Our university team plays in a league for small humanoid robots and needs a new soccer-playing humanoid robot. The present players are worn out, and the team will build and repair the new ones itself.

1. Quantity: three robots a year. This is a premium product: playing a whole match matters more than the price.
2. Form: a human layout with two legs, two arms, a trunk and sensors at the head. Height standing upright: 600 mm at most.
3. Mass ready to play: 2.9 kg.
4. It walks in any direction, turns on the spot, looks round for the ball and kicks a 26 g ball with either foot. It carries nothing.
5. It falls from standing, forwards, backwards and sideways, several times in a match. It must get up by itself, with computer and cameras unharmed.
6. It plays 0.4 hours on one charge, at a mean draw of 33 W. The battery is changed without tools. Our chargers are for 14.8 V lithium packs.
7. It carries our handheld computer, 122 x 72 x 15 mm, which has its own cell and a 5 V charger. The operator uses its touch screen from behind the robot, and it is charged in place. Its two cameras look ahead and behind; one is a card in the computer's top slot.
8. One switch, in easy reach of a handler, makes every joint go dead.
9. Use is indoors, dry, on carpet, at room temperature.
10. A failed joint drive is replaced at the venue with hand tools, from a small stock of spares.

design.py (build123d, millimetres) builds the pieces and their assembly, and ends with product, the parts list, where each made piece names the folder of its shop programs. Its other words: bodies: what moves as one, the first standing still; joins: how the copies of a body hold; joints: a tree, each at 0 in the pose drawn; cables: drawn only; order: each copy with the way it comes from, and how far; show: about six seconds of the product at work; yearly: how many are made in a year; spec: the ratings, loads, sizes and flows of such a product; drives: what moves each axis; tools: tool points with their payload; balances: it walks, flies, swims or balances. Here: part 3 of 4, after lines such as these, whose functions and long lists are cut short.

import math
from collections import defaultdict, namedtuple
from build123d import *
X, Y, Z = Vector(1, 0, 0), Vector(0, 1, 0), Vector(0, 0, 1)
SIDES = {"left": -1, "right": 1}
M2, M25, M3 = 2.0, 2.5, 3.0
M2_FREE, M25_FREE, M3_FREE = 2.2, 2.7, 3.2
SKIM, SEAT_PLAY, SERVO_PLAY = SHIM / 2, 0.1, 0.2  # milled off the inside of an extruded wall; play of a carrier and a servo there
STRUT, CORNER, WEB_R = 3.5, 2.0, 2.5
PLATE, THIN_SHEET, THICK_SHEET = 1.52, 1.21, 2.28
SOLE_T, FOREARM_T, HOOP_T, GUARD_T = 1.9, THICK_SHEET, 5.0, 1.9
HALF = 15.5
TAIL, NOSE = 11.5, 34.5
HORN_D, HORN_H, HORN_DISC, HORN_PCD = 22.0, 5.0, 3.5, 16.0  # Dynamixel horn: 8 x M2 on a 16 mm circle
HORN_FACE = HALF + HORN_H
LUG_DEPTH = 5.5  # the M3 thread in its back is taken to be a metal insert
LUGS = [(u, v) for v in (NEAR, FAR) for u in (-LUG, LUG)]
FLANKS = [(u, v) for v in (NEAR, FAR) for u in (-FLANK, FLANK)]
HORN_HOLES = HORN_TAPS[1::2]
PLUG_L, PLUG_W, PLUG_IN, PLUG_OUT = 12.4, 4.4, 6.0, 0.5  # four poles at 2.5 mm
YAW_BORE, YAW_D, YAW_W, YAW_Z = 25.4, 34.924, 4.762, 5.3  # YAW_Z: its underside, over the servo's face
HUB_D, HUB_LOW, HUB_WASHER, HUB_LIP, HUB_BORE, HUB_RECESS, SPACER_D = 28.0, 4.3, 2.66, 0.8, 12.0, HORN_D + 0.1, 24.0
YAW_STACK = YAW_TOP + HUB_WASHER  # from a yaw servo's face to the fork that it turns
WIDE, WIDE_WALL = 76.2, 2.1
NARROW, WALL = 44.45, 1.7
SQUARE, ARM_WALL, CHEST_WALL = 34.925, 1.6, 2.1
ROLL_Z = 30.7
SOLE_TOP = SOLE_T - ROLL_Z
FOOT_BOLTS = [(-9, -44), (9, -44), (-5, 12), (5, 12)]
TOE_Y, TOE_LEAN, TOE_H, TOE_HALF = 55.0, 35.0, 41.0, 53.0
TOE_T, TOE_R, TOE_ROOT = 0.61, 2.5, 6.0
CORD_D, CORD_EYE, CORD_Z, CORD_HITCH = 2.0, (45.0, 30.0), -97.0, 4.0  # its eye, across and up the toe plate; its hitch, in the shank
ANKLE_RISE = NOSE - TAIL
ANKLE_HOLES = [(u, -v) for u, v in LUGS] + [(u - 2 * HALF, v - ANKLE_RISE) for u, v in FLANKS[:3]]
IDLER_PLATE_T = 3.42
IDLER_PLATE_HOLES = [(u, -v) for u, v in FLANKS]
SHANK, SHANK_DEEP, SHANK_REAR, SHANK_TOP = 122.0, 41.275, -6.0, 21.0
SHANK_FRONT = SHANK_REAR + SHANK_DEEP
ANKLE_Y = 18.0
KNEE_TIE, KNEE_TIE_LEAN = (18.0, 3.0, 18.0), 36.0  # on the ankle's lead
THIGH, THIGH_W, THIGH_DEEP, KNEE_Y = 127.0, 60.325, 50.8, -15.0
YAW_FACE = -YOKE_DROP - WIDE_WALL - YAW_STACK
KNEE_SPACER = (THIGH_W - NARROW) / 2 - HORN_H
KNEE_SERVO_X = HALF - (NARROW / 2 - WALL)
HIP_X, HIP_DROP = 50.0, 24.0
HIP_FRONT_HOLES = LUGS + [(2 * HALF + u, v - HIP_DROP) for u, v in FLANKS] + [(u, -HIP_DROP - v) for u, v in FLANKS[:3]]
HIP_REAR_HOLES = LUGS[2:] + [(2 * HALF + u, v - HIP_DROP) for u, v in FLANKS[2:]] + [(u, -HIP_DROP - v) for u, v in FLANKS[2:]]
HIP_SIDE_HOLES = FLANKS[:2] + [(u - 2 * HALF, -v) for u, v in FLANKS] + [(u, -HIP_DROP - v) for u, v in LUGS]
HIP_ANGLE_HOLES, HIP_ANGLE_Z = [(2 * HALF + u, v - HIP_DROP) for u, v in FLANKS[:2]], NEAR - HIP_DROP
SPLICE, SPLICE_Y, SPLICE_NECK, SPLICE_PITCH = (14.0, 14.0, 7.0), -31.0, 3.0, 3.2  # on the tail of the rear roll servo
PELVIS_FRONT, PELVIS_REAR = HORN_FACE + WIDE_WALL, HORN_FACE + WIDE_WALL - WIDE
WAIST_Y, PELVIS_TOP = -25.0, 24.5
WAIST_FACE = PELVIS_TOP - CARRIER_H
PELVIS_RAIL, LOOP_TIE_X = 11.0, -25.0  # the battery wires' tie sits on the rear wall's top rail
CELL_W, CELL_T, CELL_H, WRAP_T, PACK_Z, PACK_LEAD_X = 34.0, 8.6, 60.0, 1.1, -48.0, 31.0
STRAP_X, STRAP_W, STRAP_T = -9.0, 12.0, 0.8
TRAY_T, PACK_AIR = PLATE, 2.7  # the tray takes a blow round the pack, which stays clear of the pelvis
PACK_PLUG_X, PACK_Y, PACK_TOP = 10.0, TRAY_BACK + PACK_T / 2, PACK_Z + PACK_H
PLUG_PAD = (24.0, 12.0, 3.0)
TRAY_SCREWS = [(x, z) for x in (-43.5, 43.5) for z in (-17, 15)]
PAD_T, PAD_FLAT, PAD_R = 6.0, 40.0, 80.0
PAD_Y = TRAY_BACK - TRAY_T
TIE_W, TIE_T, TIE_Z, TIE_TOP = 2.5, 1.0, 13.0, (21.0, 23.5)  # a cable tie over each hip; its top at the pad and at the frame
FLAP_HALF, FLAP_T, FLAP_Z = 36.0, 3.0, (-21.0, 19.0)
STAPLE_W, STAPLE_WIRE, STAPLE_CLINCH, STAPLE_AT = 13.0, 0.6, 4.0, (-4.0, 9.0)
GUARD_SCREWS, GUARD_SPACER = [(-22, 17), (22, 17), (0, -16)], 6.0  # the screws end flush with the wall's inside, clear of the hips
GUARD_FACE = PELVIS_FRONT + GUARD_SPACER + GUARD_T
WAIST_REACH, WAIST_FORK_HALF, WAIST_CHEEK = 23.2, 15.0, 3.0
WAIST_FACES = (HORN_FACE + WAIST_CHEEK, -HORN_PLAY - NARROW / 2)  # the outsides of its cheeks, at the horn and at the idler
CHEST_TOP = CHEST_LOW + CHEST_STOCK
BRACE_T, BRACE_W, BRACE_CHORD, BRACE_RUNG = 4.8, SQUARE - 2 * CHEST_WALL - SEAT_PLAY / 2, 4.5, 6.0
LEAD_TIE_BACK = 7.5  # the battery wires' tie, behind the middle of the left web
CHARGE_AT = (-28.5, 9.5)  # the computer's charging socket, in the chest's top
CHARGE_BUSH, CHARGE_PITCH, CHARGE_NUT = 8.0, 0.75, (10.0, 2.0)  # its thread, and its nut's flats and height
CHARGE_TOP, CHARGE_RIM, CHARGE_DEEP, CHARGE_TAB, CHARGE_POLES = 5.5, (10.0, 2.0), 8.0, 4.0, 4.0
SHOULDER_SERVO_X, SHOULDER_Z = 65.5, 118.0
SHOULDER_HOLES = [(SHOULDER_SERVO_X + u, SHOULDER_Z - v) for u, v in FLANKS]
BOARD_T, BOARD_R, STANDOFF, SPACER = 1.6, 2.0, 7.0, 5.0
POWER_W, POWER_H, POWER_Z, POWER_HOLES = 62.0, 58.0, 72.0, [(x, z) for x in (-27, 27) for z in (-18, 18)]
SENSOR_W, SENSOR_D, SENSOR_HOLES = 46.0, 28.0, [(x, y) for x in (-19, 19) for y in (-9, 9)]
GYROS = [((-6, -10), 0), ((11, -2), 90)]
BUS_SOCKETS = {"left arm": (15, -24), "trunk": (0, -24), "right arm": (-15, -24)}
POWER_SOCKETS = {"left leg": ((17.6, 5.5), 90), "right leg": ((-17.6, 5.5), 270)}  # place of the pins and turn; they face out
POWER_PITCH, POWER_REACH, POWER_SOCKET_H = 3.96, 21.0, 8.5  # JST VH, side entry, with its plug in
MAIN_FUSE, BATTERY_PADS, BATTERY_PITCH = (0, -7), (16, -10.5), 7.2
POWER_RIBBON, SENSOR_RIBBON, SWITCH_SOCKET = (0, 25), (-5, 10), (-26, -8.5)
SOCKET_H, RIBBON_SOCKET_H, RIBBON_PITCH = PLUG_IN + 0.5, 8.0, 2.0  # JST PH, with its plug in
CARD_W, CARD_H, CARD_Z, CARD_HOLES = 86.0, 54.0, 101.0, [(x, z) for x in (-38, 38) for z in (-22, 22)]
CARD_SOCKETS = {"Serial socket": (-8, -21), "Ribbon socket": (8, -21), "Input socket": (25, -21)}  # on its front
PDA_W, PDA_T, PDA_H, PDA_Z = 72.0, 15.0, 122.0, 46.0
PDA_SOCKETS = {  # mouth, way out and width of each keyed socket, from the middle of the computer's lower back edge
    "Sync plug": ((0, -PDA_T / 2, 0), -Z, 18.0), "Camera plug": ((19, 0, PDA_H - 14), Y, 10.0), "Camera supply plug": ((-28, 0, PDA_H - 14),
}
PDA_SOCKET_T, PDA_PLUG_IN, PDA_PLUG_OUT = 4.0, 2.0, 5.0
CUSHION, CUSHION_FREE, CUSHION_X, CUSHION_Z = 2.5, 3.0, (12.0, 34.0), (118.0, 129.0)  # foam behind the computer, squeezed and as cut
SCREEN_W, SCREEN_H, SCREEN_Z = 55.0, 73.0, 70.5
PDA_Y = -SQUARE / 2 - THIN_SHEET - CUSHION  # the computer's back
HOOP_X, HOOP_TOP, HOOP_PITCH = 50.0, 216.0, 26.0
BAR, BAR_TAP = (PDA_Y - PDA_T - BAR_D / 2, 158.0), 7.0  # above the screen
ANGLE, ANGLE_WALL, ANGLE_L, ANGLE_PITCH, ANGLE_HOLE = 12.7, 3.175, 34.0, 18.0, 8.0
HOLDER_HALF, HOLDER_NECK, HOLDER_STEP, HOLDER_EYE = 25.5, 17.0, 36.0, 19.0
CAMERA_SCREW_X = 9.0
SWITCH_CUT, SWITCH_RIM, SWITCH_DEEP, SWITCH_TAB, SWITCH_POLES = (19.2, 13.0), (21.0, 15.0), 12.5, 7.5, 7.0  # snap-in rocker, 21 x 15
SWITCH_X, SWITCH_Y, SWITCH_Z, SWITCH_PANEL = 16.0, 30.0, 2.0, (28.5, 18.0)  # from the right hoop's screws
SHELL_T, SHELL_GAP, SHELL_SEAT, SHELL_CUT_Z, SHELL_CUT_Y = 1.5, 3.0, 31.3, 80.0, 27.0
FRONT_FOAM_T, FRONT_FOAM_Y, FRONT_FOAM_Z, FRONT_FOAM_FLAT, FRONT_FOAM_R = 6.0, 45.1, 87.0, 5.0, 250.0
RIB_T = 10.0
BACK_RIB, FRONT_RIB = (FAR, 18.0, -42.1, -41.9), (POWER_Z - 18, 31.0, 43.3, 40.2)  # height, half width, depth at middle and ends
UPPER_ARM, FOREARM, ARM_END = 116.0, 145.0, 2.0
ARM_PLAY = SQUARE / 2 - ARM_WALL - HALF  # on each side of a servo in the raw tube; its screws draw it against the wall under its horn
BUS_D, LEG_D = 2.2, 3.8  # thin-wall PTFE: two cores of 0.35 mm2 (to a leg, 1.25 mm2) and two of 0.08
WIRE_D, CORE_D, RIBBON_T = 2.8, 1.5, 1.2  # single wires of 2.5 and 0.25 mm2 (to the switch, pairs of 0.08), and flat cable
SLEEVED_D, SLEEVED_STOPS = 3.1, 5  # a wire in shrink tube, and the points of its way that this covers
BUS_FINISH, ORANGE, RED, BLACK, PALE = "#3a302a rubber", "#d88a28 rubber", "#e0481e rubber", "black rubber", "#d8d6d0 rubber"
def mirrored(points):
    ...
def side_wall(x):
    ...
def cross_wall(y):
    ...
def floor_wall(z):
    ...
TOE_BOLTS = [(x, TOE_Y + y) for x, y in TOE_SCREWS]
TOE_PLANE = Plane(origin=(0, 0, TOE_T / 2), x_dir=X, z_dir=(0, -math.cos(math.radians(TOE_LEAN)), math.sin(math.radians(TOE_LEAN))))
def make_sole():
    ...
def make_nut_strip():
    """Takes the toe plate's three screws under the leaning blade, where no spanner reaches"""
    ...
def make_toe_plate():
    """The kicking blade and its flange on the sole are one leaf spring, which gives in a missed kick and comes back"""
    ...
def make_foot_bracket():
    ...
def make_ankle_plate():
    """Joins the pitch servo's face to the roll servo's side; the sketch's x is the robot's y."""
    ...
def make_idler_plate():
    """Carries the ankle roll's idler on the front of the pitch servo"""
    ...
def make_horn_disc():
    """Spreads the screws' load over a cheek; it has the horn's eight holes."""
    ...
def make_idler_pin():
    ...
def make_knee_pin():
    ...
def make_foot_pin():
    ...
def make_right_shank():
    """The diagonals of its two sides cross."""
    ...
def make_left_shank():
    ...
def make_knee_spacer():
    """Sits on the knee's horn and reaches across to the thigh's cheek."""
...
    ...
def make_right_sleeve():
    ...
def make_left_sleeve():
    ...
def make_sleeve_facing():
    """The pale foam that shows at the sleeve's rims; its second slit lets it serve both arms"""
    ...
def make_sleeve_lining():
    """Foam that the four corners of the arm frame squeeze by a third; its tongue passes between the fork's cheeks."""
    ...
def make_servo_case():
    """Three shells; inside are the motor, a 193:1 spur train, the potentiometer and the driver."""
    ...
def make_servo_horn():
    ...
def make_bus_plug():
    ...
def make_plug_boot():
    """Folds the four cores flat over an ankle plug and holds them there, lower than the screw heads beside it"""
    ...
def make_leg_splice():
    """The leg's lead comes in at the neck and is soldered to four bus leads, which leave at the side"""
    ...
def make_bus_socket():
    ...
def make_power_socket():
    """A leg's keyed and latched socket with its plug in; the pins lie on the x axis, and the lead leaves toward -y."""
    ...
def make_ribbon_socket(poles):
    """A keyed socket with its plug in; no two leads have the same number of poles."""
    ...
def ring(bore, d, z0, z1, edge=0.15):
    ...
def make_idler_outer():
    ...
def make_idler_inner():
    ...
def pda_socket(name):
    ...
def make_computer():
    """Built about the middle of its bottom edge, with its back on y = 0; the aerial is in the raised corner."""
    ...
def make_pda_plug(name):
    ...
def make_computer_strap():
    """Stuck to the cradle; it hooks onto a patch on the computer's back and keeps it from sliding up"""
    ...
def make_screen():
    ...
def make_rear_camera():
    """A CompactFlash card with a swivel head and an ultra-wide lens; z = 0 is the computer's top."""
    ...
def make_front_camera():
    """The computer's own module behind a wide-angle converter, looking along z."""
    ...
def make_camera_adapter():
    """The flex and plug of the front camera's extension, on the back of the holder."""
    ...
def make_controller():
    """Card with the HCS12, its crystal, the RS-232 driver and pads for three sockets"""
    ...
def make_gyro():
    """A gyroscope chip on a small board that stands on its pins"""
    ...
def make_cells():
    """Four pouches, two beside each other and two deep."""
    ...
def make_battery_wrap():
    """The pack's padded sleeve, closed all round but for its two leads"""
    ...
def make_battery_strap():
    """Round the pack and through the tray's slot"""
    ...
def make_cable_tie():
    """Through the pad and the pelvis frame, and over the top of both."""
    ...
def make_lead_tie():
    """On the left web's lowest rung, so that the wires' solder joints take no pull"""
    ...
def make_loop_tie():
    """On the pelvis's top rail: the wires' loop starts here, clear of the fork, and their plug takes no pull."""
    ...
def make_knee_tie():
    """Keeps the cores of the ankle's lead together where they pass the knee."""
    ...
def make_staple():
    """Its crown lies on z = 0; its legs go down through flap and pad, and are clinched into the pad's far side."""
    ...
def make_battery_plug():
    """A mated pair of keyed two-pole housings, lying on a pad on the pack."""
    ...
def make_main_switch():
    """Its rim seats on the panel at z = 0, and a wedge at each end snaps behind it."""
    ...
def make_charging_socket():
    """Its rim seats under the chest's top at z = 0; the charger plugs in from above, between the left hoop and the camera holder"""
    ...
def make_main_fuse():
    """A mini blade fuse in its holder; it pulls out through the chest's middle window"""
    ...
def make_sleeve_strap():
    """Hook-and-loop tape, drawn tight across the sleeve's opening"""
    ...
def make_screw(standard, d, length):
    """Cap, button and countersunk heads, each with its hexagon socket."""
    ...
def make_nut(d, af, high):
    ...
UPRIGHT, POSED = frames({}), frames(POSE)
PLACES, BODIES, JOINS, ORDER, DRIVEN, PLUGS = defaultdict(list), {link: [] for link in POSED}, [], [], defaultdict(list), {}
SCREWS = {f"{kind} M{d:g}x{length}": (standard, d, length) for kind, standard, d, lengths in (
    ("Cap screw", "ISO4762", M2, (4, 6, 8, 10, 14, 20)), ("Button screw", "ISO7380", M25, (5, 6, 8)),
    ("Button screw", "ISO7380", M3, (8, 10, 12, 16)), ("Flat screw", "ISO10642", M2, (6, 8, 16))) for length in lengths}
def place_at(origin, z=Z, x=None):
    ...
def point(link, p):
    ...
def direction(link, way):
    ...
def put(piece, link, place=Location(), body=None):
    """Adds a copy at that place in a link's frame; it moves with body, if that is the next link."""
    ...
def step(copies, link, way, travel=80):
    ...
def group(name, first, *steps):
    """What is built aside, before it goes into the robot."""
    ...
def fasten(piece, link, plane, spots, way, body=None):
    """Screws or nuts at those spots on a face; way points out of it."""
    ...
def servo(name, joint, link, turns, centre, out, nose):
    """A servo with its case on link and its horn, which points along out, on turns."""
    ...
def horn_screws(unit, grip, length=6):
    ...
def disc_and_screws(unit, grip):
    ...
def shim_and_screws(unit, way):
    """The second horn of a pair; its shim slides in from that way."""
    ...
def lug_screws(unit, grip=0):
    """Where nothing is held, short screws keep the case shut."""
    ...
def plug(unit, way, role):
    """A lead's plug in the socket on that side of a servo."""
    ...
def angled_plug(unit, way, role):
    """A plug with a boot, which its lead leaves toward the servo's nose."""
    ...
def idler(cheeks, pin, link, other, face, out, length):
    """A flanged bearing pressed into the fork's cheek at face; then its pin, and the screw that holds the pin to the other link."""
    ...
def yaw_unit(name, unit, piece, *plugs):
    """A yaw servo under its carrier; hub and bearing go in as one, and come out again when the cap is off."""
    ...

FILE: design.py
def build_leg(n, s):
    foot, ankle, shank, thigh, yoke, hip = (f"{n} {link}" for link in ("foot", "ankle", "shank", "thigh", "yoke", "hip"))
    out = X * s

    def sided(spots):
        return [(s * u, v) for u, v in spots]

    pitch = servo(f"{n} ankle pitch", f"{n} ankle pitch", ankle, shank, (0, 0, 0), -out, -Z)
    roll = servo(f"{n} ankle roll", f"{n} ankle roll", ankle, foot, (0, -2 * HALF, -ANKLE_RISE), -Y, Z)
    steps = [step(roll.parts, ankle, -Y), lug_screws(roll)]
    for v in (-1, 1):
        steps += [step(put("Ankle plate", ankle, Location(side_wall(v * (HALF + PLATE / 2) - PLATE / 2))), ankle, X * v, 30),
                  fasten("Cap screw M2x6", ankle, side_wall(v * (HALF + PLATE)), ANKLE_HOLES, X * v)]
    block = group(ankle, pitch.parts, *steps, step(put("Idler plate", ankle, place_at((0, HALF, 0), Y, -X)), ankle, Y, 30),
                  fasten("Flat screw M2x8", ankle, cross_wall(HALF + IDLER_PLATE_T), IDLER_PLATE_HOLES, Y),
                  *angled_plug(roll, -out, "in"), *angled_plug(roll, out, "out"), plug(pitch, Y, "in"))

    bracket = put("Foot bracket", foot)
    bearing, pin = idler(bracket, "Foot pin", foot, ankle, (0, PELVIS_FRONT, 0), Y, 8)
    lower = group(foot, bracket, bearing, step(put("Sole", foot, Pos(0, 0, -ROLL_Z)), foot, -Z, 30),
                  fasten("Flat screw M2x6", foot, floor_wall(-ROLL_Z), FOOT_BOLTS, -Z),
                  fasten("Nut M2", foot, floor_wall(SOLE_TOP + WIDE_WALL), FOOT_BOLTS, Z),
                  step(block, foot, Z), horn_screws(roll, WIDE_WALL), *pin,
                  step(put("Toe plate", foot, Pos(0, TOE_Y, SOLE_TOP)), foot, Z),
                  step(put("Nut strip", foot, Pos(0, TOE_Y, SOLE_TOP + TOE_T)), foot, Y, 30),
                  fasten("Flat screw M2x6", foot, floor_wall(-ROLL_Z), TOE_BOLTS, -Z))

    frame = put(f"{n.capitalize()} shank", shank)
    knee = servo(f"{n} knee", f"{n} knee", shank, thigh, (s * KNEE_SERVO_X, 0, 0), -out, Y)
    bearing, pin = idler(frame, "Idler pin", shank, ankle, (s * NARROW / 2, ANKLE_Y, -SHANK), out, 12)
    lower = group(shank, frame, bearing, step(group(f"{n} knee servo", knee.parts, plug(knee, Z, "in")), shank, -Y), lug_screws(knee, WALL),
                  step(lower, shank, -Z), *disc_and_screws(pitch, WALL), *pin,
                  step(put("Knee spacer", shank, knee.place * Pos(0, 0, HORN_FACE - HUB_LIP), thigh), shank, -out, 20))

    frame = put("Thigh", thigh)
    yaw = servo(f"{n} hip yaw", f"{n} hip yaw", thigh, yoke, (0, 0, YAW_FACE - HALF), Z, Y)
    bearing, pin = idler(frame, "Knee pin", thigh, shank, (s * THIGH_W / 2, KNEE_Y, -THIGH), out, 16)
    lower = group(thigh, frame, bearing,
                  step(yaw_unit(f"{n} yaw unit", yaw, "Thigh carrier", plug(yaw, out, "in"), plug(yaw, -out, "out")), thigh, Z),
                  *[fasten("Button screw M2.5x6", thigh, cross_wall(v * THIGH_DEEP / 2), THIGH_SCREWS, Y * v) for v in (-1, 1)],
                  step(put("Hip yoke", yoke, Rot(0, 0, 90)), yoke, Z), horn_screws(yaw, YAW_STACK - HORN_H + WIDE_WALL, 14),
                  step(lower, thigh, -Z), horn_screws(knee, KNEE_SPACER + WALL, 8),
                  step(put("Lock nut M3", shank, place_at((s * (NARROW / 2 - WALL), 0, 0), -out)), shank, -Y, 30), *pin)

    front = servo(f"{n} hip roll leader", f"{n} hip roll", hip, "pelvis", (0, 0, 0), Y, Z)
    rear = servo(f"{n} hip roll follower", f"{n} hip roll", hip, "pelvis", (0, -2 * HALF, 0), -Y, -Z)
    outer = servo(f"{n} hip pitch leader", f"{n} hip pitch", hip, yoke, (s * 2 * HALF, 0, -HIP_DROP), out, Z)
    inner = servo(f"{n} hip pitch follower", f"{n} hip pitch", hip, yoke, (0, 0, -HIP_DROP), -out, -Z)
    plates = [put(piece, hip, place_at((0, y + s * PLATE / 2, 0), Y * -s, out))
              for piece, y in (("Hip front plate", HALF + PLATE / 2), ("Hip rear plate", -HALF - PLATE / 2))]
    angle = put("Hip angle", hip, place_at((0, 0, HIP_ANGLE_Z), Z * s, out))
    splice = put("Leg splice", hip, Pos(0, SPLICE_Y, TAIL))
    JOINS.append([splice, rear.parts[0], "glue"])
    PLUGS[f"{n} splice"] = (hip, (0, SPLICE_Y, TAIL + SPLICE[2] + SPLICE_NECK), Z)
    for k, pair in enumerate(("roll", "pitch", "thigh", "ankle")):
        PLUGS[f"{n} {pair} feed"] = (hip, (s * SPLICE[0] / 2, SPLICE_Y + (1.5 - k) * SPLICE_PITCH, TAIL + SPLICE[2] / 2), out)
    block = group(hip, plates[0], step(front.parts, hip, -Y), step(outer.parts, hip, -Y), step(inner.parts, hip, -Y), lug_screws(outer),
                  fasten("Cap screw M2x6", hip, cross_wall(HALF + PLATE), sided(HIP_FRONT_HOLES), Y),
                  step(plates[1], hip, -Y), fasten("Cap screw M2x6", hip, cross_wall(-HALF - PLATE), sided(HIP_REAR_HOLES), -Y),
                  step(group(f"{n} roll follower", rear.parts, plug(rear, -out, "in")), hip, -Y),
                  step(put("Hip side plate", hip, Location(side_wall(-s * (HALF + PLATE / 2) - PLATE / 2))), hip, -out),
                  fasten("Cap screw M2x6", hip, side_wall(-s * (HALF + PLATE)), HIP_SIDE_HOLES, -out),
                  plug(front, out, "in"), plug(front, -out, "out"), plug(outer, -Y, "in"), plug(outer, Y, "out"), plug(inner, Y, "in"),
                  step(angle, hip, -Y), fasten("Cap screw M2x8", hip, cross_wall(-HALF - 2 * PLATE), sided(HIP_ANGLE_HOLES), -Y),
                  fasten("Cap screw M2x6", hip, side_wall(s * (HALF + PLATE)), [(y, z + HIP_ANGLE_Z) for y, z in HIP_ANGLE_FLANK], out),
                  step(splice, hip, Z))
    land = WIDE_WALL - SKIM
    leg = group(f"{n} leg", lower, step(block, yoke, Z), *disc_and_screws(outer, land), *shim_and_screws(inner, Z))
    tie = put("Knee tie", shank, Pos(s * KNEE_TIE[0], *KNEE_TIE[1:]) * Rot(KNEE_TIE_LEAN, 0, 0) * Rot(0, 0, 90 + 45 * s))
    return [step(leg, "pelvis", out, 150), *disc_and_screws(front, land), *shim_and_screws(rear, out), {"put": [tie], "in_place": "tied"}]


def build_arm(n, s, pitch):
    shoulder, arm, forearm = (f"{n} {link}" for link in ("shoulder", "arm", "forearm"))
    out, play = X * s, ARM_PLAY
    roll = servo(f"{n} shoulder roll", f"{n} shoulder roll", arm, shoulder, (0, play, 0), Y, -Z)
    elbow = servo(f"{n} elbow", f"{n} elbow", arm, forearm, (s * play, 0, -UPPER_ARM), out, Z)
    frame = put("Arm frame", arm)
    limb = group(arm, frame, step(roll.parts, arm, Z), lug_screws(roll, ARM_WALL), step(elbow.parts, arm, -Z), lug_screws(elbow, ARM_WALL),
                 plug(roll, out, "in"), plug(roll, -out, "out"), plug(elbow, -Y, "in"),
                 step(put("Forearm", forearm, Location(side_wall(s * (play + HORN_FACE + FOREARM_T / 2) - FOREARM_T / 2))), arm, out),
                 horn_screws(elbow, FOREARM_T))
    bracket = put("Fork", shoulder, place_at((0, 0, 0), out, Z * -s))
    bearing, pin = idler(bracket, "Idler pin", shoulder, arm, (0, -NARROW / 2, 0), -Y, 12)
    skin, facing, lining, strap = (put(piece, arm, Rot(0, 0, 90 - 90 * s))
                                   for piece in (f"{n.capitalize()} sleeve", "Sleeve facing", "Sleeve lining", "Sleeve strap"))
    JOINS.extend([[skin, facing, "glue"], [facing, lining, "glue"], [lining, frame, "clamp"]])
    JOINS.append([strap, skin, "glue"])  # the strap hooks onto two glued patches and peels off again
    return [step(group(shoulder, bracket, bearing), "chest", out), horn_screws(pitch, WALL), step(limb, shoulder, out), horn_screws(roll, WALL), *pin,
            step(group(f"{n} sleeve", skin, step(facing, arm, Z, 140), step(lining, arm, Z, 100)), arm, out), {"put": [strap], "in_place": "tied"}]


def board_on_standoffs(name, face, holes, parts, plugs=()):
    """A board whose top is face, with what is soldered to it, its plugs, standoffs and screws."""
    board = put(name, "chest", Location(face.offset(-BOARD_T)))
    posts = [put("Standoff", "chest", place_at(face.from_local_coords((*p, -BOARD_T - STANDOFF)), face.z_dir)) for p in holes]
    JOINS.extend([part, board, "solder"] for part in parts)
    return group(name.lower(), board, *[step(part, "chest", face.z_dir, 30) for part in (parts, plugs) if part],
                 step(posts, "chest", -face.z_dir, 30),
                 fasten("Button screw M2.5x5", "chest", face, holes, face.z_dir))


def soldered(piece, face, spot, turn=0):
    return put(piece, "chest", Location(face) * Pos(*spot) * Rot(0, 0, turn))


POWER_FACE = Plane(origin=(0, CHEST_WALL - SQUARE / 2 + STANDOFF + BOARD_T, POWER_Z), x_dir=-X, z_dir=Y)
SENSOR_FACE = Plane(origin=(0, 0, CHEST_TOP - CHEST_WALL - STANDOFF - BOARD_T), x_dir=X, z_dir=-Z)
CARD_FACE = Plane(origin=(0, SQUARE / 2 + SPACER + BOARD_T, CARD_Z), x_dir=-X, z_dir=Y)
SWITCH_FACE = Plane(origin=(HOOP_X + HOOP_T + SWITCH_X, SWITCH_Y, HOOP_SCREWS[0][1] + SWITCH_Z), x_dir=X, z_dir=Y)
ADAPTER = Plane(HOLDER_PLANE.from_local_coords((0, HOLDER_EYE, -PLATE / 2)) + Z * CHEST_TOP, x_dir=X, z_dir=-HOLDER_PLANE.z_dir)
CHARGE_FACE = Plane(origin=(*CHARGE_AT, CHEST_TOP - CHEST_WALL), x_dir=X, z_dir=Z)
LEAD_TIE = Plane(Rot(0, 0, 180) * BRACE * Pos(LEAD_TIE_BACK, 0, BRACE_T / 2) * Rot(0, -90, 0))
LOOP_TIE = Plane(origin=(LOOP_TIE_X, PELVIS_REAR + WIDE_WALL / 2, PELVIS_TOP), x_dir=Z, z_dir=X)


def build_power_board():
    sockets, plugs = [], []
    for name, spot in BUS_SOCKETS.items():
        sockets.append(soldered("Bus socket", POWER_FACE, spot, 90))
        plugs.append(soldered("Bus plug", POWER_FACE.offset(SOCKET_H), spot, 90))
        JOINS.append([plugs[-1], sockets[-1], "press"])
        PLUGS[name] = ("chest", POWER_FACE.from_local_coords((*spot, SOCKET_H + PLUG_OUT)), Y)
    for name, (spot, turn) in POWER_SOCKETS.items():
        sockets.append(soldered("Power socket", POWER_FACE, spot, turn))
        out = X * SIDES[name.split()[0]]
        PLUGS[name] = ("chest", POWER_FACE.from_local_coords((*spot, POWER_SOCKET_H / 2)) + out * POWER_REACH, out)
    sockets += [soldered("Ribbon socket", POWER_FACE, POWER_RIBBON), soldered("Switch socket", POWER_FACE, SWITCH_SOCKET, 90),
                soldered("Main fuse", POWER_FACE, MAIN_FUSE, 90)]
    return board_on_standoffs("Power board", POWER_FACE, POWER_HOLES, sockets, plugs)


def inside_nuts(piece, plane, spots, way):
    """Nuts on the inside of the chest's wall, brought in from its open sides."""
    steps = []
    for s in (-1, 1):
        nuts = fasten(piece, "chest", plane, [p for p in spots if p[0] * s > 0], way)["put"]
        steps.append({"put": nuts, "path": [[6 * v for v in direction("chest", way)], [60 * v for v in direction("chest", X * s)]]})
    return steps


def build_chest():
    c = "chest"
    frame = put("Chest frame", c)
    pitch = servo("trunk pitch", "trunk pitch", c, "waist", (0, 0, 0), X, Z)
    shoulders = {n: servo(f"{n} shoulder pitch", f"{n} shoulder pitch", c, f"{n} shoulder", (s * SHOULDER_SERVO_X, 0, SHOULDER_Z), X * s, -Z)
                 for n, s in SIDES.items()}
    sensors = [soldered("Gyro module", SENSOR_FACE, *place) for place in GYROS] + [soldered("Input socket", SENSOR_FACE, SENSOR_RIBBON)]
    cradle = put("Cradle", c)
    lining = [put("Cradle lining", c, Pos(s * sum(CUSHION_X) / 2, 0, 0) * Location(cross_wall(-SQUARE / 2 - THIN_SHEET))) for s in (-1, 1)]
    lining.append(put("Computer strap", c))
    JOINS.extend([piece, cradle, "glue"] for piece in lining)
    steps = [step(pitch.parts, c, X, 100), step(build_power_board(), c, X, 130),
             step(cradle, c, -Y), fasten("Button screw M2.5x6", c, cross_wall(-SQUARE / 2 - THIN_SHEET), POWER_SCREWS, -Y), step(lining, c, Z, 100),
             step(board_on_standoffs("Sensor board", SENSOR_FACE, SENSOR_HOLES, sensors), c, X, 130)]
    way_in = [[8 * v for v in direction(c, -Z)], [70 * v for v in direction(c, -X)]]
    steps += [{"put": [put("Charging socket", c, Location(CHARGE_FACE))], "path": way_in},
              step(put("Socket nut", c, Location(CHARGE_FACE) * Pos(0, 0, CHEST_WALL)), c, Z, 20)]
    head = Plane(Pos(0, 0, CHEST_TOP) * Location(HOLDER_PLANE))
    adapter = put("Camera adapter", c, Location(ADAPTER))
    holder = put("Camera holder", c, Pos(0, 0, CHEST_TOP))
    JOINS.append([adapter, holder, "glue"])
    mast = group("front camera", holder, step(put("Front camera", c, Location(head) * Pos(0, HOLDER_EYE, PLATE / 2)), c, head.z_dir),
                 fasten("Cap screw M2x6", c, head.offset(-PLATE / 2), [(v * CAMERA_SCREW_X, HOLDER_EYE) for v in (-1, 1)], -head.z_dir),
                 step(adapter, c, -head.z_dir))
    steps += [fasten("Button screw M2.5x5", c, floor_wall(CHEST_TOP), [p for p in SENSOR_HOLES if p not in HOLDER_SCREWS], Z),
              step(mast, c, Z), fasten("Button screw M2.5x6", c, floor_wall(CHEST_TOP + PLATE), HOLDER_SCREWS, Z)]
    steps += [step([put("Hoop foot", c, Pos(s * HOOP_X, 0, CHEST_TOP) * Rot(0, 0, 90 + 90 * s)) for s in (-1, 1)], c, Z),
              fasten("Button screw M2.5x8", c, floor_wall(CHEST_TOP + ANGLE_WALL), ANGLE_SCREWS, Z),
              *inside_nuts("Nut M2.5", floor_wall(CHEST_TOP - CHEST_WALL), ANGLE_SCREWS, -Z)]
    card, sockets = put("Controller", c, Location(CARD_FACE.offset(-BOARD_T))), [soldered(name, CARD_FACE, p) for name, p in CARD_SOCKETS.items()]
    JOINS.extend([socket, card, "solder"] for socket in sockets)
    steps += [fasten("Spacer", c, cross_wall(SQUARE / 2), CARD_SCREWS, Y), step(group("controller", card, step(sockets, c, Y, 30)), c, Y),
              fasten("Button screw M3x12", c, cross_wall(SQUARE / 2 + SPACER + BOARD_T), CARD_SCREWS, Y),
              *inside_nuts("Nut M3", cross_wall(SQUARE / 2 - CHEST_WALL), CARD_SCREWS, -Y)]
    webs = [put("Chest web", c, Rot(0, 0, 90 - 90 * s) * BRACE * Pos(0, 0, -BRACE_T / 2)) for s in (-1, 1)]
    tie = put("Lead tie", c, Location(LEAD_TIE))
    JOINS.append([tie, webs[0], "tie"])
    steps += [step(web, c, X * s) for web, s in zip(webs, (-1, 1))]
    steps += [*[fasten("Cap screw M2x6", c, cross_wall(v * SQUARE / 2), BRACE_SCREWS, Y * v) for v in (-1, 1)], {"put": [tie], "in_place": "tied"}]
    steps += [step(unit.parts, c, X * SIDES[n]) for n, unit in shoulders.items()]
    for v in (-1, 1):
        steps.append(fasten("Cap screw M2x6", c, cross_wall(v * SQUARE / 2), FLANKS + SHOULDER_HOLES[1:] + mirrored(SHOULDER_HOLES[1:]), Y * v))
    steps += [plug(pitch, Y, "in"), plug(pitch, -Y, "out"),
              *[plug(unit, way, role) for unit in shoulders.values() for way, role in ((Y, "in"), (-Y, "out"))]]
    computer = [put("Computer", c, Pos(0, PDA_Y, PDA_Z)), put("Screen", c, Pos(0, 0, PDA_Z + SCREEN_Z) * Location(cross_wall(PDA_Y - PDA_T + 1)))]
    camera = put("Rear camera", c, Pos(0, PDA_Y, PDA_Z + PDA_H))
    JOINS.append([computer[0], cradle, "rests"])  # it stands in the hooks, behind the cross bar, and its strap holds it down
    JOINS.append([camera, computer[0], "press"])
    steps.append(step(computer, c, Z, 130))
    for name, (mouth, way, _) in PDA_SOCKETS.items():
        lead_plug = put(name, c, Pos(0, PDA_Y, PDA_Z) * Location(pda_socket(name)))
        JOINS.append([lead_plug, computer[0], "press"])
        aside = X * math.copysign(1, mouth[0])
        steps.append({"put": [lead_plug], "path": [[5 * v for v in direction(c, way)], [100 * v for v in direction(c, aside)]]})
    steps += [step(put("Cross bar", c, place_at((0, *BAR), X)), c, -Y), step(camera, c, Z)]  # the lens then overhangs the bar
    for s in (-1, 1):
        face = HOOP_X + HOOP_T
        steps.append(step(put("Head hoop", c, Location(side_wall(s * (face - HOOP_T / 2) - HOOP_T / 2))), c, X * s))
        if s > 0:
            bracket = put("Switch bracket", c, Pos(face, 0, HOOP_SCREWS[0][1]))
            switch = put("Main switch", c, Location(SWITCH_FACE))
            JOINS.append([switch, bracket, "snap"])
            steps += [step(bracket, c, X), fasten("Button screw M3x10", c, side_wall(face + THIN_SHEET), HOOP_SCREWS, X), step(switch, c, Y, 40)]
        else:
            steps.append(fasten("Button screw M3x8", c, side_wall(-face), HOOP_SCREWS, -X))
        steps.append(fasten("Cap screw M2x10", c, side_wall(s * face), [BAR], X * s))
    return group(c, frame, *steps), pitch, shoulders


def build_robot():
    p = "pelvis"
    frame = put("Pelvis frame", p)
    yaw = servo("trunk yaw", "trunk yaw", p, "waist", (0, WAIST_Y, WAIST_FACE - HALF), Z, Y)
    bracket = put("Waist fork", "waist", Rot(0, 0, -90))
    bearing, pin = idler(bracket, "Idler pin", "waist", "chest", (WAIST_FACES[1], 0, 0), -X, 12)
    steps = [{"put": [frame]}, step(yaw_unit("waist unit", yaw, "Waist carrier", plug(yaw, -X, "in")), p, Z),
             fasten("Button screw M2.5x6", p, cross_wall(PELVIS_FRONT), FRONT_SCREWS, Y),
             fasten("Button screw M2.5x6", p, cross_wall(PELVIS_REAR), REAR_SCREWS, -Y),
             step(group("waist", bracket, bearing), p, Z), fasten("Flat screw M2x16", "waist", floor_wall(-WAIST_REACH), HORN_HOLES, Z)]
    for n, s in SIDES.items():
        steps += build_leg(n, s)
    chest, pitch, shoulders = build_chest()
    steps += [step(chest, "waist", Z), horn_screws(pitch, WAIST_CHEEK), *pin]
    crown = place_at((0, FRONT_FOAM_Y - FRONT_FOAM_T, FRONT_FOAM_Z), X, Z)
    for side, v, place, (z, *_) in (("Back", -1, Location(), BACK_RIB), ("Front", 1, crown, FRONT_RIB)):
        shell, lining = put(f"{side} shell", "chest"), put(f"{side} lining", "chest", place)
        rib = put(f"{side} cushion", "chest", Pos(0, 0, z - RIB_T / 2))
        JOINS.extend([[lining, shell, "glue"], [rib, shell, "glue"]])
        JOINS.append([rib, "Chest frame-1", "glue"])  # by adhesive tape, which peels off with the shell
        steps += [step(group(f"{side.lower()} armour", shell, step([lining, rib], "chest", Y * -v)), "chest", Y * v),
                  fasten("Cap screw M2x20", "chest", cross_wall(v * SHELL_SEAT), SHELL_SCREWS, Y * v)]
    for n, s in SIDES.items():
        steps += build_arm(n, s, shoulders[n])
    tray, strap = put("Battery tray", p), put("Battery strap", p, Pos(STRAP_X, 0, 0))
    cells = put("Cells", p, Pos(0, PACK_Y, PACK_Z + WRAP_T))
    wrap = put("Battery wrap", p, Pos(0, PACK_Y, PACK_Z))
    rest = put("Plug pad", p, Pos(PACK_PLUG_X, PACK_Y, PACK_TOP))
    socket = put("Battery plug", p, Pos(PACK_PLUG_X, PACK_Y, PACK_TOP + PLUG_PAD[2]))
    staple = put("Staple", p, Location(cross_wall(PAD_Y - PAD_T - FLAP_T)) * Pos(*STAPLE_AT))
    pad, flap = put("Pelvis pad", p), put("Pad flap", p, Location(cross_wall(PAD_Y - PAD_T)))
    ties = [put("Cable tie", p, Pos(s * HIP_X, 0, 0)) for s in (-1, 1)]
    loop = put("Loop tie", p, Location(LOOP_TIE))
    JOINS.append([loop, frame, "tie"])
    JOINS.extend([tie, held, "tie"] for tie in ties for held in (pad, frame))
    JOINS.extend([[strap, wrap, "tie"], [strap, tray, "tie"], [flap, pad, "glue"], [rest, wrap, "glue"]])
    JOINS.append([socket, rest, "glue"])  # only the pack's half is glued; the harness's half unplugs
    pack = group("battery", [cells, wrap], step(rest, p, Z), step(socket, p, Z))
    steps += [{"put": [loop], "in_place": "tied"},
              step(group("battery tray", tray, step(pack, p, Z), {"put": [strap], "in_place": "tied"}), p, -Y),
              fasten("Cap screw M2x4", p, cross_wall(PELVIS_REAR - TRAY_T), TRAY_SCREWS, -Y),
              step(group("pad", pad, step(flap, p, -Y), {"put": [staple], "in_place": "threaded"}), p, -Y), {"put": ties, "in_place": "tied"},
              fasten("Guard spacer", p, cross_wall(PELVIS_FRONT), GUARD_SCREWS, Y),
              step(put("Front guard", p, Location(cross_wall(GUARD_FACE))), p, Y, 20),
              fasten("Cap screw M2x10", p, cross_wall(GUARD_FACE), GUARD_SCREWS, Y)]
    ORDER.extend(steps)


build_robot()

PACK_PLUG_Z, PDA_AT = PACK_TOP + PLUG_PAD[2], Vector(0, PDA_Y, PDA_Z)
SYNC_EXIT = PDA_AT + pda_socket("Sync plug").offset(PDA_PLUG_OUT - 1.5).origin + Y * (PDA_SOCKET_T / 2 + 1)
for pole, v in (("plus", 1), ("minus", -1)):
    PLUGS |= {
        f"cells {pole}": ("pelvis", (PACK_LEAD_X, PACK_Y + v * CELL_T / 2, PACK_TOP - WRAP_T), Z),
        f"pack {pole}": ("pelvis", (PACK_PLUG_X + 5, PACK_Y + v * 3, PACK_PLUG_Z + 10), X),
        f"battery plug {pole}": ("pelvis", (PACK_PLUG_X - 12, PACK_Y - 2 * v, PACK_PLUG_Z + 4), -X),
        f"battery {pole}": ("chest", POWER_FACE.from_local_coords(BATTERY_POLES[pole]), Y),
        f"switch {pole}": ("chest", POWER_FACE.from_local_coords((*SWITCH_SOCKET, RIBBON_SOCKET_H)) + Z * v * RIBBON_PITCH / 2, Y),
        f"main switch {pole}": ("chest", SWITCH_FACE.from_local_coords((v * SWITCH_POLES / 2, 0, -SWITCH_DEEP - SWITCH_TAB)), -Y),
        f"charging socket {pole}": ("chest", CHARGE_FACE.from_local_coords((v * CHARGE_POLES / 2, 0, -CHARGE_DEEP - CHARGE_TAB)), -Z),
        f"computer charge {pole}": ("chest", SYNC_EXIT + X * (v - 3) * RIBBON_PITCH, Y),
    }
for k in (-1, 0, 1):
    PLUGS |= {
        f"computer supply {k + 2}": ("chest", PDA_AT + pda_socket("Camera supply plug").offset(PDA_PLUG_OUT).origin + X * k * RIBBON_PITCH, Y),
        f"camera supply {k + 2}": ("chest", ADAPTER.from_local_coords((-3, 12 - k * RIBBON_PITCH, 3.5)), -X),
    }
PLUGS |= {
    "power ribbon": ("chest", POWER_FACE.from_local_coords((*POWER_RIBBON, RIBBON_SOCKET_H)), Y),
    "sensor ribbon": ("chest", SENSOR_FACE.from_local_coords((*SENSOR_RIBBON, RIBBON_SOCKET_H)), -Z),
    **{f"card {name.lower()}": ("chest", CARD_FACE.from_local_coords((*spot, RIBBON_SOCKET_H)), Y) for name, spot in CARD_SOCKETS.items()},
    "computer serial": ("chest", SYNC_EXIT, Y),
    "computer camera": ("chest", PDA_AT + pda_socket("Camera plug").offset(PDA_PLUG_OUT).origin, Y),
    "adapter data": ("chest", ADAPTER.from_local_coords((19.5, 7, 2)), -ADAPTER.y_dir),
    "adapter flex": ("chest", ADAPTER.from_local_coords((-12, 8, 0.8)), -X),
    "camera flex": ("chest", ADAPTER.from_local_coords((-13, 8, -PLATE - 7)), -X),
}


def through_tie(link, tie, side):
    return [(link, *tie.from_local_coords((WIRE_D / 2 + 0.1, side * (WIRE_D / 2 + 0.1), z))) for z in (-TIE_W / 2, TIE_W / 2)]


# The way of each lead, as points in the frames of its links; those of the limbs are for the right side.
# The bows at waist, shoulders, hips and knees, the loop in the thigh and the wave in the shank are the slack that the ends of the ranges take up.
# The battery wires have 125 between their ties; turned 60 and bowed 70, they need 98, and 113 with their bends.
# More cable ties relieve the plugs, and tape guards a milled edge where a lead passes it; these are not drawn
LIMB_LEADS = {
    ("roll feed", "hip roll leader in"): [("hip", 25, -29, 21), ("hip", 27, -28, 21), ("hip", 31, -17, 20), ("hip", 25, -11, 19)],
    ("hip roll leader out", "hip roll follower in"): [("hip", -22, -11, 16), ("hip", -27, -15, 0), ("hip", -23, -20, -15)],
    ("pitch feed", "hip pitch leader in"): [("hip", 15, -30, 12), ("hip", 20, -28, 5), ("hip", 21, -25, -1)],
    ("hip pitch leader out", "hip pitch follower in"): [("hip", 20, 22, -8), ("hip", 16, 26, -23), ("hip", 11, 22, -40)],
    ("thigh feed", "hip yaw in"): [("hip", 18, -33, 11), ("hip", 26, -31, -5), ("hip", 28, -24, -27), ("hip", 31, -12, -39), ("yoke", 29, -2, -21),
        ("yoke", 35, 1, -25), ("yoke", 41, 3, -35), ("thigh", 37, -4, -51), ("thigh", 31, -7, -60), ("thigh", 26, -8, -70), ("thigh", 25, -8, -88),
        ("thigh", 25, -4, -98), ("thigh", 25, 5, -102), ("thigh", 26, 14, -99), ("thigh", 26, 18, -91), ("thigh", 23, 18, -84)],
    ("ankle feed", "ankle roll in"): [("hip", 20, -36, 12), ("hip", 33, -37, -4), ("hip", 31, -31, -29), ("hip", 32, -16, -43),
        ("yoke", 31, -5, -22), ("yoke", 37, -3, -26), ("yoke", 43, -3, -36), ("thigh", 38, -9, -52), ("thigh", 31, -13, -60),
        ("thigh", 24, -17, -71), ("thigh", 20, -19, -89), ("thigh", 19, -15, -102), ("shank", *KNEE_TIE), ("shank", 16, 12, 6),
        ("shank", 16, 14, -12), ("shank", 13, 4, -38), ("shank", 2, 2, -50), ("shank", -11, 11, -56), ("shank", -3, 30, -59),
        ("shank", 17, 24, -73), ("shank", -4, -2, -84), ("ankle", -10, -29, 27), ("ankle", -17, -21, 12)],
    ("hip yaw out", "knee in"): [("thigh", -26, 14, -83), ("thigh", -25, -3, -93), ("thigh", -12, -22, -104), ("thigh", 10, -25, -103),
        ("shank", 17, 0, 31), ("shank", 14, 10, 32), ("shank", 9, 16, 28)],
    ("ankle roll out", "ankle pitch in"): [("ankle", 17, -19, 14), ("ankle", 15, -12, 19), ("ankle", 12, 6, 17), ("ankle", 12, 19, 8),
        ("ankle", 11, 26, -5), ("ankle", 11, 23, -15)],
    ("arm", "shoulder pitch in"): [("chest", 19, 10, 52), ("chest", 27, 13, 61), ("chest", 35, 10, 69), ("chest", 47, 8, 75), ("chest", 56, 15, 77),
        ("chest", 57, 25, 85), ("chest", 56, 24, 96)],
    ("shoulder roll out", "elbow in"): [("arm", -24, -10, -22), ("arm", -27, -10, -31), ("arm", -24, -10, -49), ("arm", -21, -16, -72),
        ("arm", -13, -25, -83), ("arm", -11, -25, -92)],
}
TRUNK_LEADS = {
    ("left leg", "left splice"): (LEG_D, BUS_FINISH, [("chest", -51, -2, 75), ("chest", -59, 0, 65), ("chest", -53, 3, 44), ("chest", -39, -2, 33),
        ("chest", -26, -16, 22), ("pelvis", -29, -55, 54), ("pelvis", -41, -50, 46), ("pelvis", -51, -40, 40)]),
    ("right leg", "right splice"): (LEG_D, BUS_FINISH, [("chest", 51, -1, 75), ("chest", 59, 0, 65), ("chest", 53, 5, 42), ("chest", 39, -2, 31),
        ("chest", 25, -20, 26), ("pelvis", 24, -56, 56), ("pelvis", 29, -51, 46), ("pelvis", 38, -38, 36)]),
    ("trunk", "trunk pitch in"): (BUS_D, BUS_FINISH, [("chest", -2, 12, 45), ("chest", -5, 22, 38), ("chest", -9, 25, 24)]),
    ("trunk pitch out", "trunk yaw in"): (BUS_D, ORANGE, [("chest", -8, -25, 18), ("chest", -1, -33, 12), ("pelvis", 5, -59, 43),
        ("pelvis", -10, -55, 35), ("pelvis", -22, -45, 29), ("pelvis", -25, -34, 15), ("pelvis", -26, -27, 4), ("pelvis", -28, -17, -7),
        ("pelvis", -25, -12, -9)]),
    ("left shoulder pitch out", "left shoulder roll in"): (BUS_D, BUS_FINISH, [("chest", -51, -29, 100), ("chest", -46, -34, 95),
        ("chest", -47, -28, 76), ("chest", -63, -21, 81), ("chest", -69, -19, 96), ("chest", -80, -20, 106), ("left arm", 17, -11, 23),
        ("left arm", 12, -11, 21), ("left arm", -3, 0, 22), ("left arm", -9, 6, 20), ("left arm", -17, 8, 9), ("left arm", -19, 8, 1),
        ("left arm", -28, 2, -12), ("left arm", -25, -6, -18)]),
    ("right shoulder pitch out", "right shoulder roll in"): (BUS_D, BUS_FINISH, [("chest", 50, -27, 98), ("chest", 45, -31, 91),
        ("chest", 49, -27, 78), ("chest", 62, -22, 82), ("chest", 66, -22, 94), ("chest", 73, -21, 119), ("right shoulder", -24, -32, 7),
        ("right shoulder", -9, -26, 21), ("right arm", 9, -5, 20), ("right arm", 16, 3, 11), ("right arm", 19, 3, 5), ("right arm", 22, 0, -1),
        ("right arm", 25, -4, -9), ("right arm", 24, -7, -14)]),
    ("cells plus", "pack plus"): (WIRE_D, RED, [("pelvis", 26, PACK_Y + 3.5, 24)]),
    ("cells minus", "pack minus"): (WIRE_D, RED, [("pelvis", 26, PACK_Y - 3.5, 24)]),

    ("battery plug plus", "battery plus"): (WIRE_D, RED, [("pelvis", -14, -70, 24.5), ("pelvis", -27, -77.5, 27), ("pelvis", -40.5, -73, 28.5),
        ("pelvis", -40, -55.5, 29), *through_tie("pelvis", LOOP_TIE, -1), ("pelvis", -12, -54.5, 30), ("pelvis", -8, -70, 34.5),
        ("pelvis", -11, -84.5, 46.5), ("pelvis", -11.5, -80, 61.5), ("chest", -21, -40.5, 14.5), ("chest", -33.5, -28.5, 21.5),
        ("chest", -32.5, -19.5, 32.5), *through_tie("chest", LEAD_TIE, -1), ("chest", -31, 6, 40.5), ("chest", -29.5, 9, 51.5),
        ("chest", -21, 6, 59.5)]),
    ("battery plug minus", "battery minus"): (WIRE_D, BLACK, [("pelvis", -15, -69.5, 21.5), ("pelvis", -22, -78, 22.5), ("pelvis", -41, -79.5, 24),
        ("pelvis", -42.5, -60.5, 26), *through_tie("pelvis", LOOP_TIE, 1), ("pelvis", -15.5, -57, 28.5), ("pelvis", -11, -69, 32.5),
        ("pelvis", -15, -85.5, 43), ("pelvis", -16.5, -82, 61.5), ("chest", -25.5, -39.5, 17), ("chest", -34.5, -33, 27.5), ("chest", -35, -21, 37),
        *through_tie("chest", LEAD_TIE, 1), ("chest", -32.5, 2, 40), ("chest", -33.5, 8, 51.5), ("chest", -26.5, 5.5, 60)]),
    ("charging socket plus", "computer charge plus"): (CORE_D, RED, [("chest", -25, 6, 108), ("chest", -19, -10, 103), ("chest", -12, -11, 89),
        ("chest", -6, -12, 70), ("chest", -3, -12, 53), ("chest", -1, -14, 46)]),
    ("charging socket minus", "computer charge minus"): (CORE_D, BLACK, [("chest", -30, 5, 108), ("chest", -23, -8, 104), ("chest", -17, -12, 94),
        ("chest", -11, -12, 72), ("chest", -8, -12, 52), ("chest", -8, -16, 44)]),
    ("switch plus", "main switch plus"): (CORE_D, RED, [("chest", 26, 7, 67), ("chest", 26, 10, 78), ("chest", 26, 7, 98), ("chest", 31, -3, 128),
        ("chest", 39, -6, 145), ("chest", 49, -7, 152), ("chest", 60, -6, 153), ("chest", 68, -2, 148), ("chest", 73, 4, 143)]),
    ("switch minus", "main switch minus"): (CORE_D, RED, [("chest", 27, 7, 65), ("chest", 28, 12, 76), ("chest", 29, 10, 96), ("chest", 33, 2, 128),
        ("chest", 40, -2, 145), ("chest", 49, -3, 152), ("chest", 58, -2, 152), ("chest", 64, 0, 148), ("chest", 67, 5, 143)]),
    ("power ribbon", "card ribbon socket"): (RIBBON_T, PALE, [("chest", -1, 7, 94), ("chest", -5, 12, 79), ("chest", -8, 20, 71),
        ("chest", -8, 35, 69), ("chest", -8, 37, 77)]),
    ("sensor ribbon", "card input socket"): (RIBBON_T, PALE, [("chest", -8, -7, 107), ("chest", -16, 2, 100), ("chest", -23, 10, 84),
        ("chest", -25, 18, 71), ("chest", -26, 32, 67), ("chest", -26, 38, 75)]),
    ("computer serial", "card serial socket"): (RIBBON_T, PALE, [("chest", 2, -12, 41), ("chest", 5, -1, 43), ("chest", 7, 8, 53),
        ("chest", 7, 17, 61), ("chest", 10, 34, 67), ("chest", 9, 37, 77)]),
    ("computer camera", "adapter data"): (RIBBON_T, PALE, [("chest", 19, -10, 158), ("chest", 19, -6, 174), ("chest", 19, -1, 191)]),
    ("adapter flex", "camera flex"): (RIBBON_T, PALE, [("chest", -21, 10, 206), ("chest", -27, 15, 203), ("chest", -21, 21, 200)]),
    ("computer supply 1", "camera supply 1"): (CORE_D, PALE, [("chest", -30, -9, 158), ("chest", -29, -4, 180), ("chest", -25, 4, 204),
        ("chest", -14, 10, 213)]),
    ("computer supply 2", "camera supply 2"): (CORE_D, PALE, [("chest", -28, -9, 158), ("chest", -27, -4, 180), ("chest", -23, 4, 203),
        ("chest", -13, 10, 211)]),
    ("computer supply 3", "camera supply 3"): (CORE_D, PALE, [("chest", -26, -9, 158), ("chest", -25, -4, 180), ("chest", -20, 5, 201),
        ("chest", -12, 9, 207)]),
}


def cable(d, finish, stops, way_out, way_in):
    """Through those points, each in its link's frame; the two ways point from its ends into it."""
    points = [Vector(point(*stop)) for stop in stops]
    spans = [(q - p) / (q - p).length ** 2 for p, q in zip(points, points[1:])]
    ways = [direction(stops[0][0], way_out), *[[round(v, 4) for v in (u + w).normalized()] for u, w in zip(spans, spans[1:])],
            direction(stops[-1][0], -way_in)]
    return {"d": d, "finish": finish, "through": [[link, list(p), way] for (link, _), p, way in zip(stops, points, ways)]}


def lead(d, finish, start, end, stops):
    """A cable from plug to plug."""
    (first, a, way_out), (last, b, way_in) = PLUGS[start], PLUGS[end]
    return cable(d, finish, [(first, a), *stops, (last, b)], way_out, way_in)


def sided_lead(n, s, start, end, stops):
    return lead(BUS_D, BUS_FINISH, f"{n} {start}", f"{n} {end}",
                [(link if link in POSED else f"{n} {link}", (s * x, y, z)) for link, x, y, z in stops])


def sleeving(*ends):
    """Shrink tube guards the unfused wire from its plug to the pelvis's tie, where it crosses the tray's edge."""
    _, _, stops = TRUNK_LEADS[ends]
    return cable(SLEEVED_D, BLACK, [PLUGS[ends[0]][:2], *[(link, p) for link, *p in stops[:SLEEVED_STOPS]]], PLUGS[ends[0]][2], -LOOP_TIE.z_dir)


def toe_cord(n, s):
    """Elastic cord, from a knot before the toe plate's inner eye to a hitch round the shank's inner front post."""
    foot, shank, rear = f"{n} foot", f"{n} shank", TOE_PLANE.z_dir
    eye = TOE_PLANE.from_local_coords((-s * CORD_EYE[0], CORD_EYE[1])) + Vector(0, TOE_Y, SOLE_TOP)
    post = Vector(-s * (NARROW - STRUT) / 2, SHANK_FRONT - STRUT / 2, CORD_Z)
    hitch = [(shank, post + Vector(-s * CORD_HITCH, 0, -k * CORD_D / 4).rotate(Axis.Z, s * (60 * k - 20))) for k in range(8)]
    start, end = Vector(point(foot, eye + rear * CORD_D)), Vector(point(*hitch[0]))
    taut = [(link, (POSED[link].inverse() * Pos(start + (end - start) * part)).position) for link, part in ((foot, 0), (foot, 0.05), (shank, 0.95))]
    return cable(CORD_D, BLACK, [(foot, eye - rear * CORD_D), *taut, *hitch], rear, Vector(0, 1, 0).rotate(Axis.Z, s * 40))


# Peak: 18 strong servos stall at 1.2 A and 6 light ones at 0.6 A, 25.2 A in all; the robot draws 2.2 A on average.
# Supply: a pack of four cells, 14.8 V, charged to 16 V, 39 A for good -> 30 A battery plug -> 2.5 mm2 wires, soldered into the power
#   board -> 25 A blade fuse, which holds 27 A. The pack's own protection is the last resort, and cuts at 45 A.
# Servo rail, 14.8 V: fuse -> two sets of three MOSFETs in series, 8.4 A each -> five branch fuses. Each set has its own gate drive and its own
#   pole of the main switch, which carries only gate current; it is the stop, and both rails are cut when either pole or its lead is open.
#   A voltage monitor in series with one pole cuts them too, at 12.8 V, and lets them on again
#   at 14.4 V; the pack then gives 0.02 mA. Every servo has its own driver and potentiometer on the RS-485 pair.
#   Leg, 9.6 A: 10 A fuse -> 10 A socket -> 1.25 mm2 -> splice on the hip -> four leads, each to two servos (2.4 A through 3 A plugs):
#   the roll pair, the pitch pair, hip yaw and knee, the ankle pair.
#   Trunk, 2.4 A, and each arm, 1.8 A: 3 A resettable fuse -> 3 A socket -> one chain. There are no brakes or fans.
# Logic rail, 5 V 0.12 A: servo rail -> 0.5 A fuse -> regulator (1.2 W, into the ground copper) -> RS-485 transceiver, and by the supply
#   ribbon the controller -> by the input ribbon, accelerometer and gyroscopes.
# The computer runs on its own 3.7 V cell and feeds both cameras; the serial ribbon carries RS-232 between it and the controller.
#   It is charged in place: its own 5 V 2 A charger -> charging socket -> two 0.25 mm2 wires -> the supply poles of the sync plug.
CABLES = [sided_lead(n, s, *ends, stops) for n, s in SIDES.items() for ends, stops in LIMB_LEADS.items()]
CABLES += [lead(d, finish, *ends, [(link, p) for link, *p in stops]) for ends, (d, finish, stops) in TRUNK_LEADS.items()]
CABLES += [sleeving("battery plug plus", "battery plus"), *[toe_cord(n, s) for n, s in SIDES.items()]]


def copies(piece, shape):
    return [place * shape for place in PLACES[piece]]


def screws(piece):
    return copies(piece, make_screw(*SCREWS[piece]))


if __name__ == "__main__":
    assembly = Compound(children=[
        *copies("Pelvis frame", make_pelvis_frame()),  # Pelvis frame
        *copies("Sole", make_sole()),  # Sole
        *copies("Toe plate", make_toe_plate()),  # Toe plate
        *copies("Nut strip", make_nut_strip()),  # Nut strip
        *copies("Foot bracket", make_foot_bracket()),  # Foot bracket
        *copies("Ankle plate", make_ankle_plate()),  # Ankle plate
        *copies("Idler plate", make_idler_plate()),  # Idler plate
        *copies("Horn disc", make_horn_disc()),  # Horn disc
        *copies("Foot pin", make_foot_pin()),  # Foot pin
        *copies("Idler pin", make_idler_pin()),  # Idler pin
        *copies("Knee pin", make_knee_pin()),  # Knee pin
        *copies("Left shank", make_left_shank()),  # Left shank
        *copies("Right shank", make_right_shank()),  # Right shank
        *copies("Knee spacer", make_knee_spacer()),  # Knee spacer
        *copies("Thigh", make_thigh()),  # Thigh
        *copies("Thigh carrier", make_thigh_carrier()),  # Thigh carrier
        *copies("Waist carrier", make_waist_carrier()),  # Waist carrier
        *copies("Yaw hub", make_yaw_hub()),  # Yaw hub
        *copies("Hub washer", make_hub_washer()),  # Hub washer
        *copies("Bearing cap", make_bearing_cap()),  # Bearing cap
        *copies("Horn shim", make_horn_shim()),  # Horn shim
        *copies("Hip yoke", make_hip_yoke()),  # Hip yoke
        *copies("Hip front plate", make_hip_front_plate()),  # Hip front plate
        *copies("Hip rear plate", make_hip_rear_plate()),  # Hip rear plate
        *copies("Hip side plate", make_hip_side_plate()),  # Hip side plate
        *copies("Hip angle", make_hip_angle()),  # Hip angle
        *copies("Battery tray", make_battery_tray()),  # Battery tray
        *copies("Plug pad", make_plug_pad()),  # Plug pad
        *copies("Pelvis pad", make_pelvis_pad()),  # Pelvis pad
        *copies("Pad flap", make_pad_flap()),  # Pad flap
        *copies("Front guard", make_front_guard()),  # Front guard
        *copies("Waist fork", make_waist_fork()),  # Waist fork
        *copies("Fork", make_fork()),  # Fork
        *copies("Chest frame", make_chest_frame()),  # Chest frame
        *copies("Chest web", make_chest_web()),  # Chest web
        *copies("Cradle", make_cradle()),  # Cradle
        *copies("Cradle lining", make_cradle_lining()),  # Cradle lining
        *copies("Hoop foot", make_hoop_foot()),  # Hoop foot
        *copies("Head hoop", make_head_hoop()),  # Head hoop
        *copies("Switch bracket", make_switch_bracket()),  # Switch bracket
        *copies("Cross bar", make_cross_bar()),  # Cross bar
        *copies("Camera holder", make_camera_holder()),  # Camera holder
        *copies("Back shell", make_back_shell()),  # Back shell
        *copies("Front shell", make_front_shell()),  # Front shell
        *copies("Back lining", make_back_lining()),  # Back lining
        *copies("Front lining", make_front_lining()),  # Front lining
        *copies("Back cushion", make_back_cushion()),  # Back cushion
        *copies("Front cushion", make_front_cushion()),  # Front cushion
        *copies("Power board", make_power_board()),  # Power board
        *copies("Sensor board", make_sensor_board()),  # Sensor board
        *copies("Arm frame", make_arm_frame()),  # Arm frame
        *copies("Forearm", make_forearm()),  # Forearm
        *copies("Left sleeve", make_left_sleeve()),  # Left sleeve
        *copies("Right sleeve", make_right_sleeve()),  # Right sleeve
        *copies("Sleeve facing", make_sleeve_facing()),  # Sleeve facing
        *copies("Sleeve lining", make_sleeve_lining()),  # Sleeve lining
        *copies("Servo case", make_servo_case()),  # Servo case
        *copies("Servo horn", make_servo_horn()),  # Servo horn
        *copies("Arm servo case", make_servo_case()),  # Arm servo case
        *copies("Arm servo horn", make_servo_horn()),  # Arm servo horn
        *copies("Bus plug", make_bus_plug()),  # Bus plug
        *copies("Plug boot", make_plug_boot()),  # Plug boot
        *copies("Leg splice", make_leg_splice()),  # Leg splice
        *copies("Bus socket", make_bus_socket()),  # Bus socket
        *copies("Power socket", make_power_socket()),  # Power socket
        *copies("Switch socket", make_ribbon_socket(4)),  # Switch socket
        *copies("Serial socket", make_ribbon_socket(3)),  # Serial socket
        *copies("Ribbon socket", make_ribbon_socket(6)),  # Ribbon socket
        *copies("Input socket", make_ribbon_socket(7)),  # Input socket
        *copies("Idler outer ring", make_idler_outer()),  # Idler outer ring
        *copies("Idler inner ring", make_idler_inner()),  # Idler inner ring
        *copies("Yaw outer ring", ring(28.8, YAW_D, 0, YAW_W)),  # Yaw outer ring
        *copies("Yaw inner ring", ring(YAW_BORE, 28.7, 0, YAW_W)),  # Yaw inner ring
        *copies("Computer", make_computer()),  # Computer
        *copies("Screen", make_screen()),  # Screen
        *copies("Computer strap", make_computer_strap()),  # Computer strap
        *copies("Sync plug", make_pda_plug("Sync plug")),  # Sync plug
        *copies("Camera plug", make_pda_plug("Camera plug")),  # Camera plug
        *copies("Camera supply plug", make_pda_plug("Camera supply plug")),  # Camera supply plug
        *copies("Rear camera", make_rear_camera()),  # Rear camera
        *copies("Front camera", make_front_camera()),  # Front camera
        *copies("Camera adapter", make_camera_adapter()),  # Camera adapter
        *copies("Controller", make_controller()),  # Controller
        *copies("Gyro module", make_gyro()),  # Gyro module
        *copies("Cells", make_cells()),  # Cells
        *copies("Battery wrap", make_battery_wrap()),  # Battery wrap
        *copies("Battery strap", make_battery_strap()),  # Battery strap
        *copies("Cable tie", make_cable_tie()),  # Cable tie
        *copies("Lead tie", make_lead_tie()),  # Lead tie
        *copies("Loop tie", make_loop_tie()),  # Loop tie
        *copies("Knee tie", make_knee_tie()),  # Knee tie
        *copies("Charging socket", make_charging_socket()),  # Charging socket
        *copies("Socket nut", make_nut(CHARGE_BUSH, *CHARGE_NUT)),  # Socket nut
        *copies("Staple", make_staple()),  # Staple
        *copies("Battery plug", make_battery_plug()),  # Battery plug
        *copies("Main switch", make_main_switch()),  # Main switch
        *copies("Main fuse", make_main_fuse()),  # Main fuse
        *copies("Sleeve strap", make_sleeve_strap()),  # Sleeve strap
        *copies("Standoff", make_nut(M25, 5, STANDOFF)),  # Standoff
        *copies("Spacer", ring(M3_FREE, 6, 0, SPACER)),  # Spacer
        *copies("Guard spacer", ring(M2_FREE, 4.5, 0, GUARD_SPACER)),  # Guard spacer
        *copies("Nut M2", make_nut(M2, 4, 1.6)),  # Nut M2
        *copies("Nut M2.5", make_nut(M25, 5, 2)),  # Nut M2.5
        *copies("Nut M3", make_nut(M3, 5.5, 2.4)),  # Nut M3
        *copies("Lock nut M3", make_nut(M3, 5.5, 4)),  # Lock nut M3
        *screws("Cap screw M2x4"),  # Cap screw M2x4
        *screws("Cap screw M2x6"),  # Cap screw M2x6
        *screws("Cap screw M2x8"),  # Cap screw M2x8
        *screws("Cap screw M2x10"),  # Cap screw M2x10
        *screws("Cap screw M2x14"),  # Cap screw M2x14
        *screws("Cap screw M2x20"),  # Cap screw M2x20
        *screws("Button screw M2.5x5"),  # Button screw M2.5x5
        *screws("Button screw M2.5x6"),  # Button screw M2.5x6
        *screws("Button screw M2.5x8"),  # Button screw M2.5x8
        *screws("Button screw M3x8"),  # Button screw M3x8
        *screws("Button screw M3x10"),  # Button screw M3x10
        *screws("Button screw M3x12"),  # Button screw M3x12
        *screws("Button screw M3x16"),  # Button screw M3x16
        *screws("Flat screw M2x6"),  # Flat screw M2x6
        *screws("Flat screw M2x8"),  # Flat screw M2x8
        *screws("Flat screw M2x16"),  # Flat screw M2x16
    ])


def made(names, material, finish, **more):
    return {name: {"folder": name.lower().replace(" ", "_"), "material": material, "finish": finish, **more} for name in names}


def tapped(d, pitch, holes):
    return [{"male": False, "d": d, "pitch": pitch, "from": list(a), "to": list(b)} for a, b in holes]


CASE_THREADS = tapped(M3, 0.5, [((0, 0, -HALF), (0, 0, LUG_DEPTH - HALF))]) + tapped(M2, 0.4, [
    *[((u, v, s * HALF), (u, v, s * (HALF - LUG_DEPTH))) for s in (-1, 1) for u, v in LUGS],
    *[((s * HALF, v, u), (s * (HALF - LUG_DEPTH), v, u)) for s in (-1, 1) for u, v in FLANKS]])
HORN_THREADS = tapped(M2, 0.4, [((u, v, HORN_FACE), (u, v, HORN_FACE - HORN_DISC)) for u, v in HORN_HOLES])
STRONG, LIGHT = "Dynamixel DX-117 bus servo, 12 to 16 V, 1.2 A, 3.6 N m, 193:1", "Dynamixel DX-113 bus servo, 12 to 16 V, 0.6 A, 1 N m, 193:1"
IDLER, THIN = "flanged ball bearing MF105ZZ, 5 x 10 x 4", "four-point thin section ball bearing KAA10XL0, 25.4 x 34.924 x 4.762"
PACK = "lithium-polymer pack, four cells in series, 14.8 V 1300 mAh, 30 C (60 C in bursts), with 45 A protection, balancer and thermistor"
HANDHELD = "handheld computer Pocket Loox 720, 520 MHz, with wireless network and its own battery"
JACK = "panel socket for a 5.5 x 2.1 DC plug, bush M8 x 0.75, 3 A"
ANODISED, NYLON, FOAM, PALE_FOAM = "black anodised", "#2a2620 plastic", "#242220 foam", "#cdbfa4 foam"
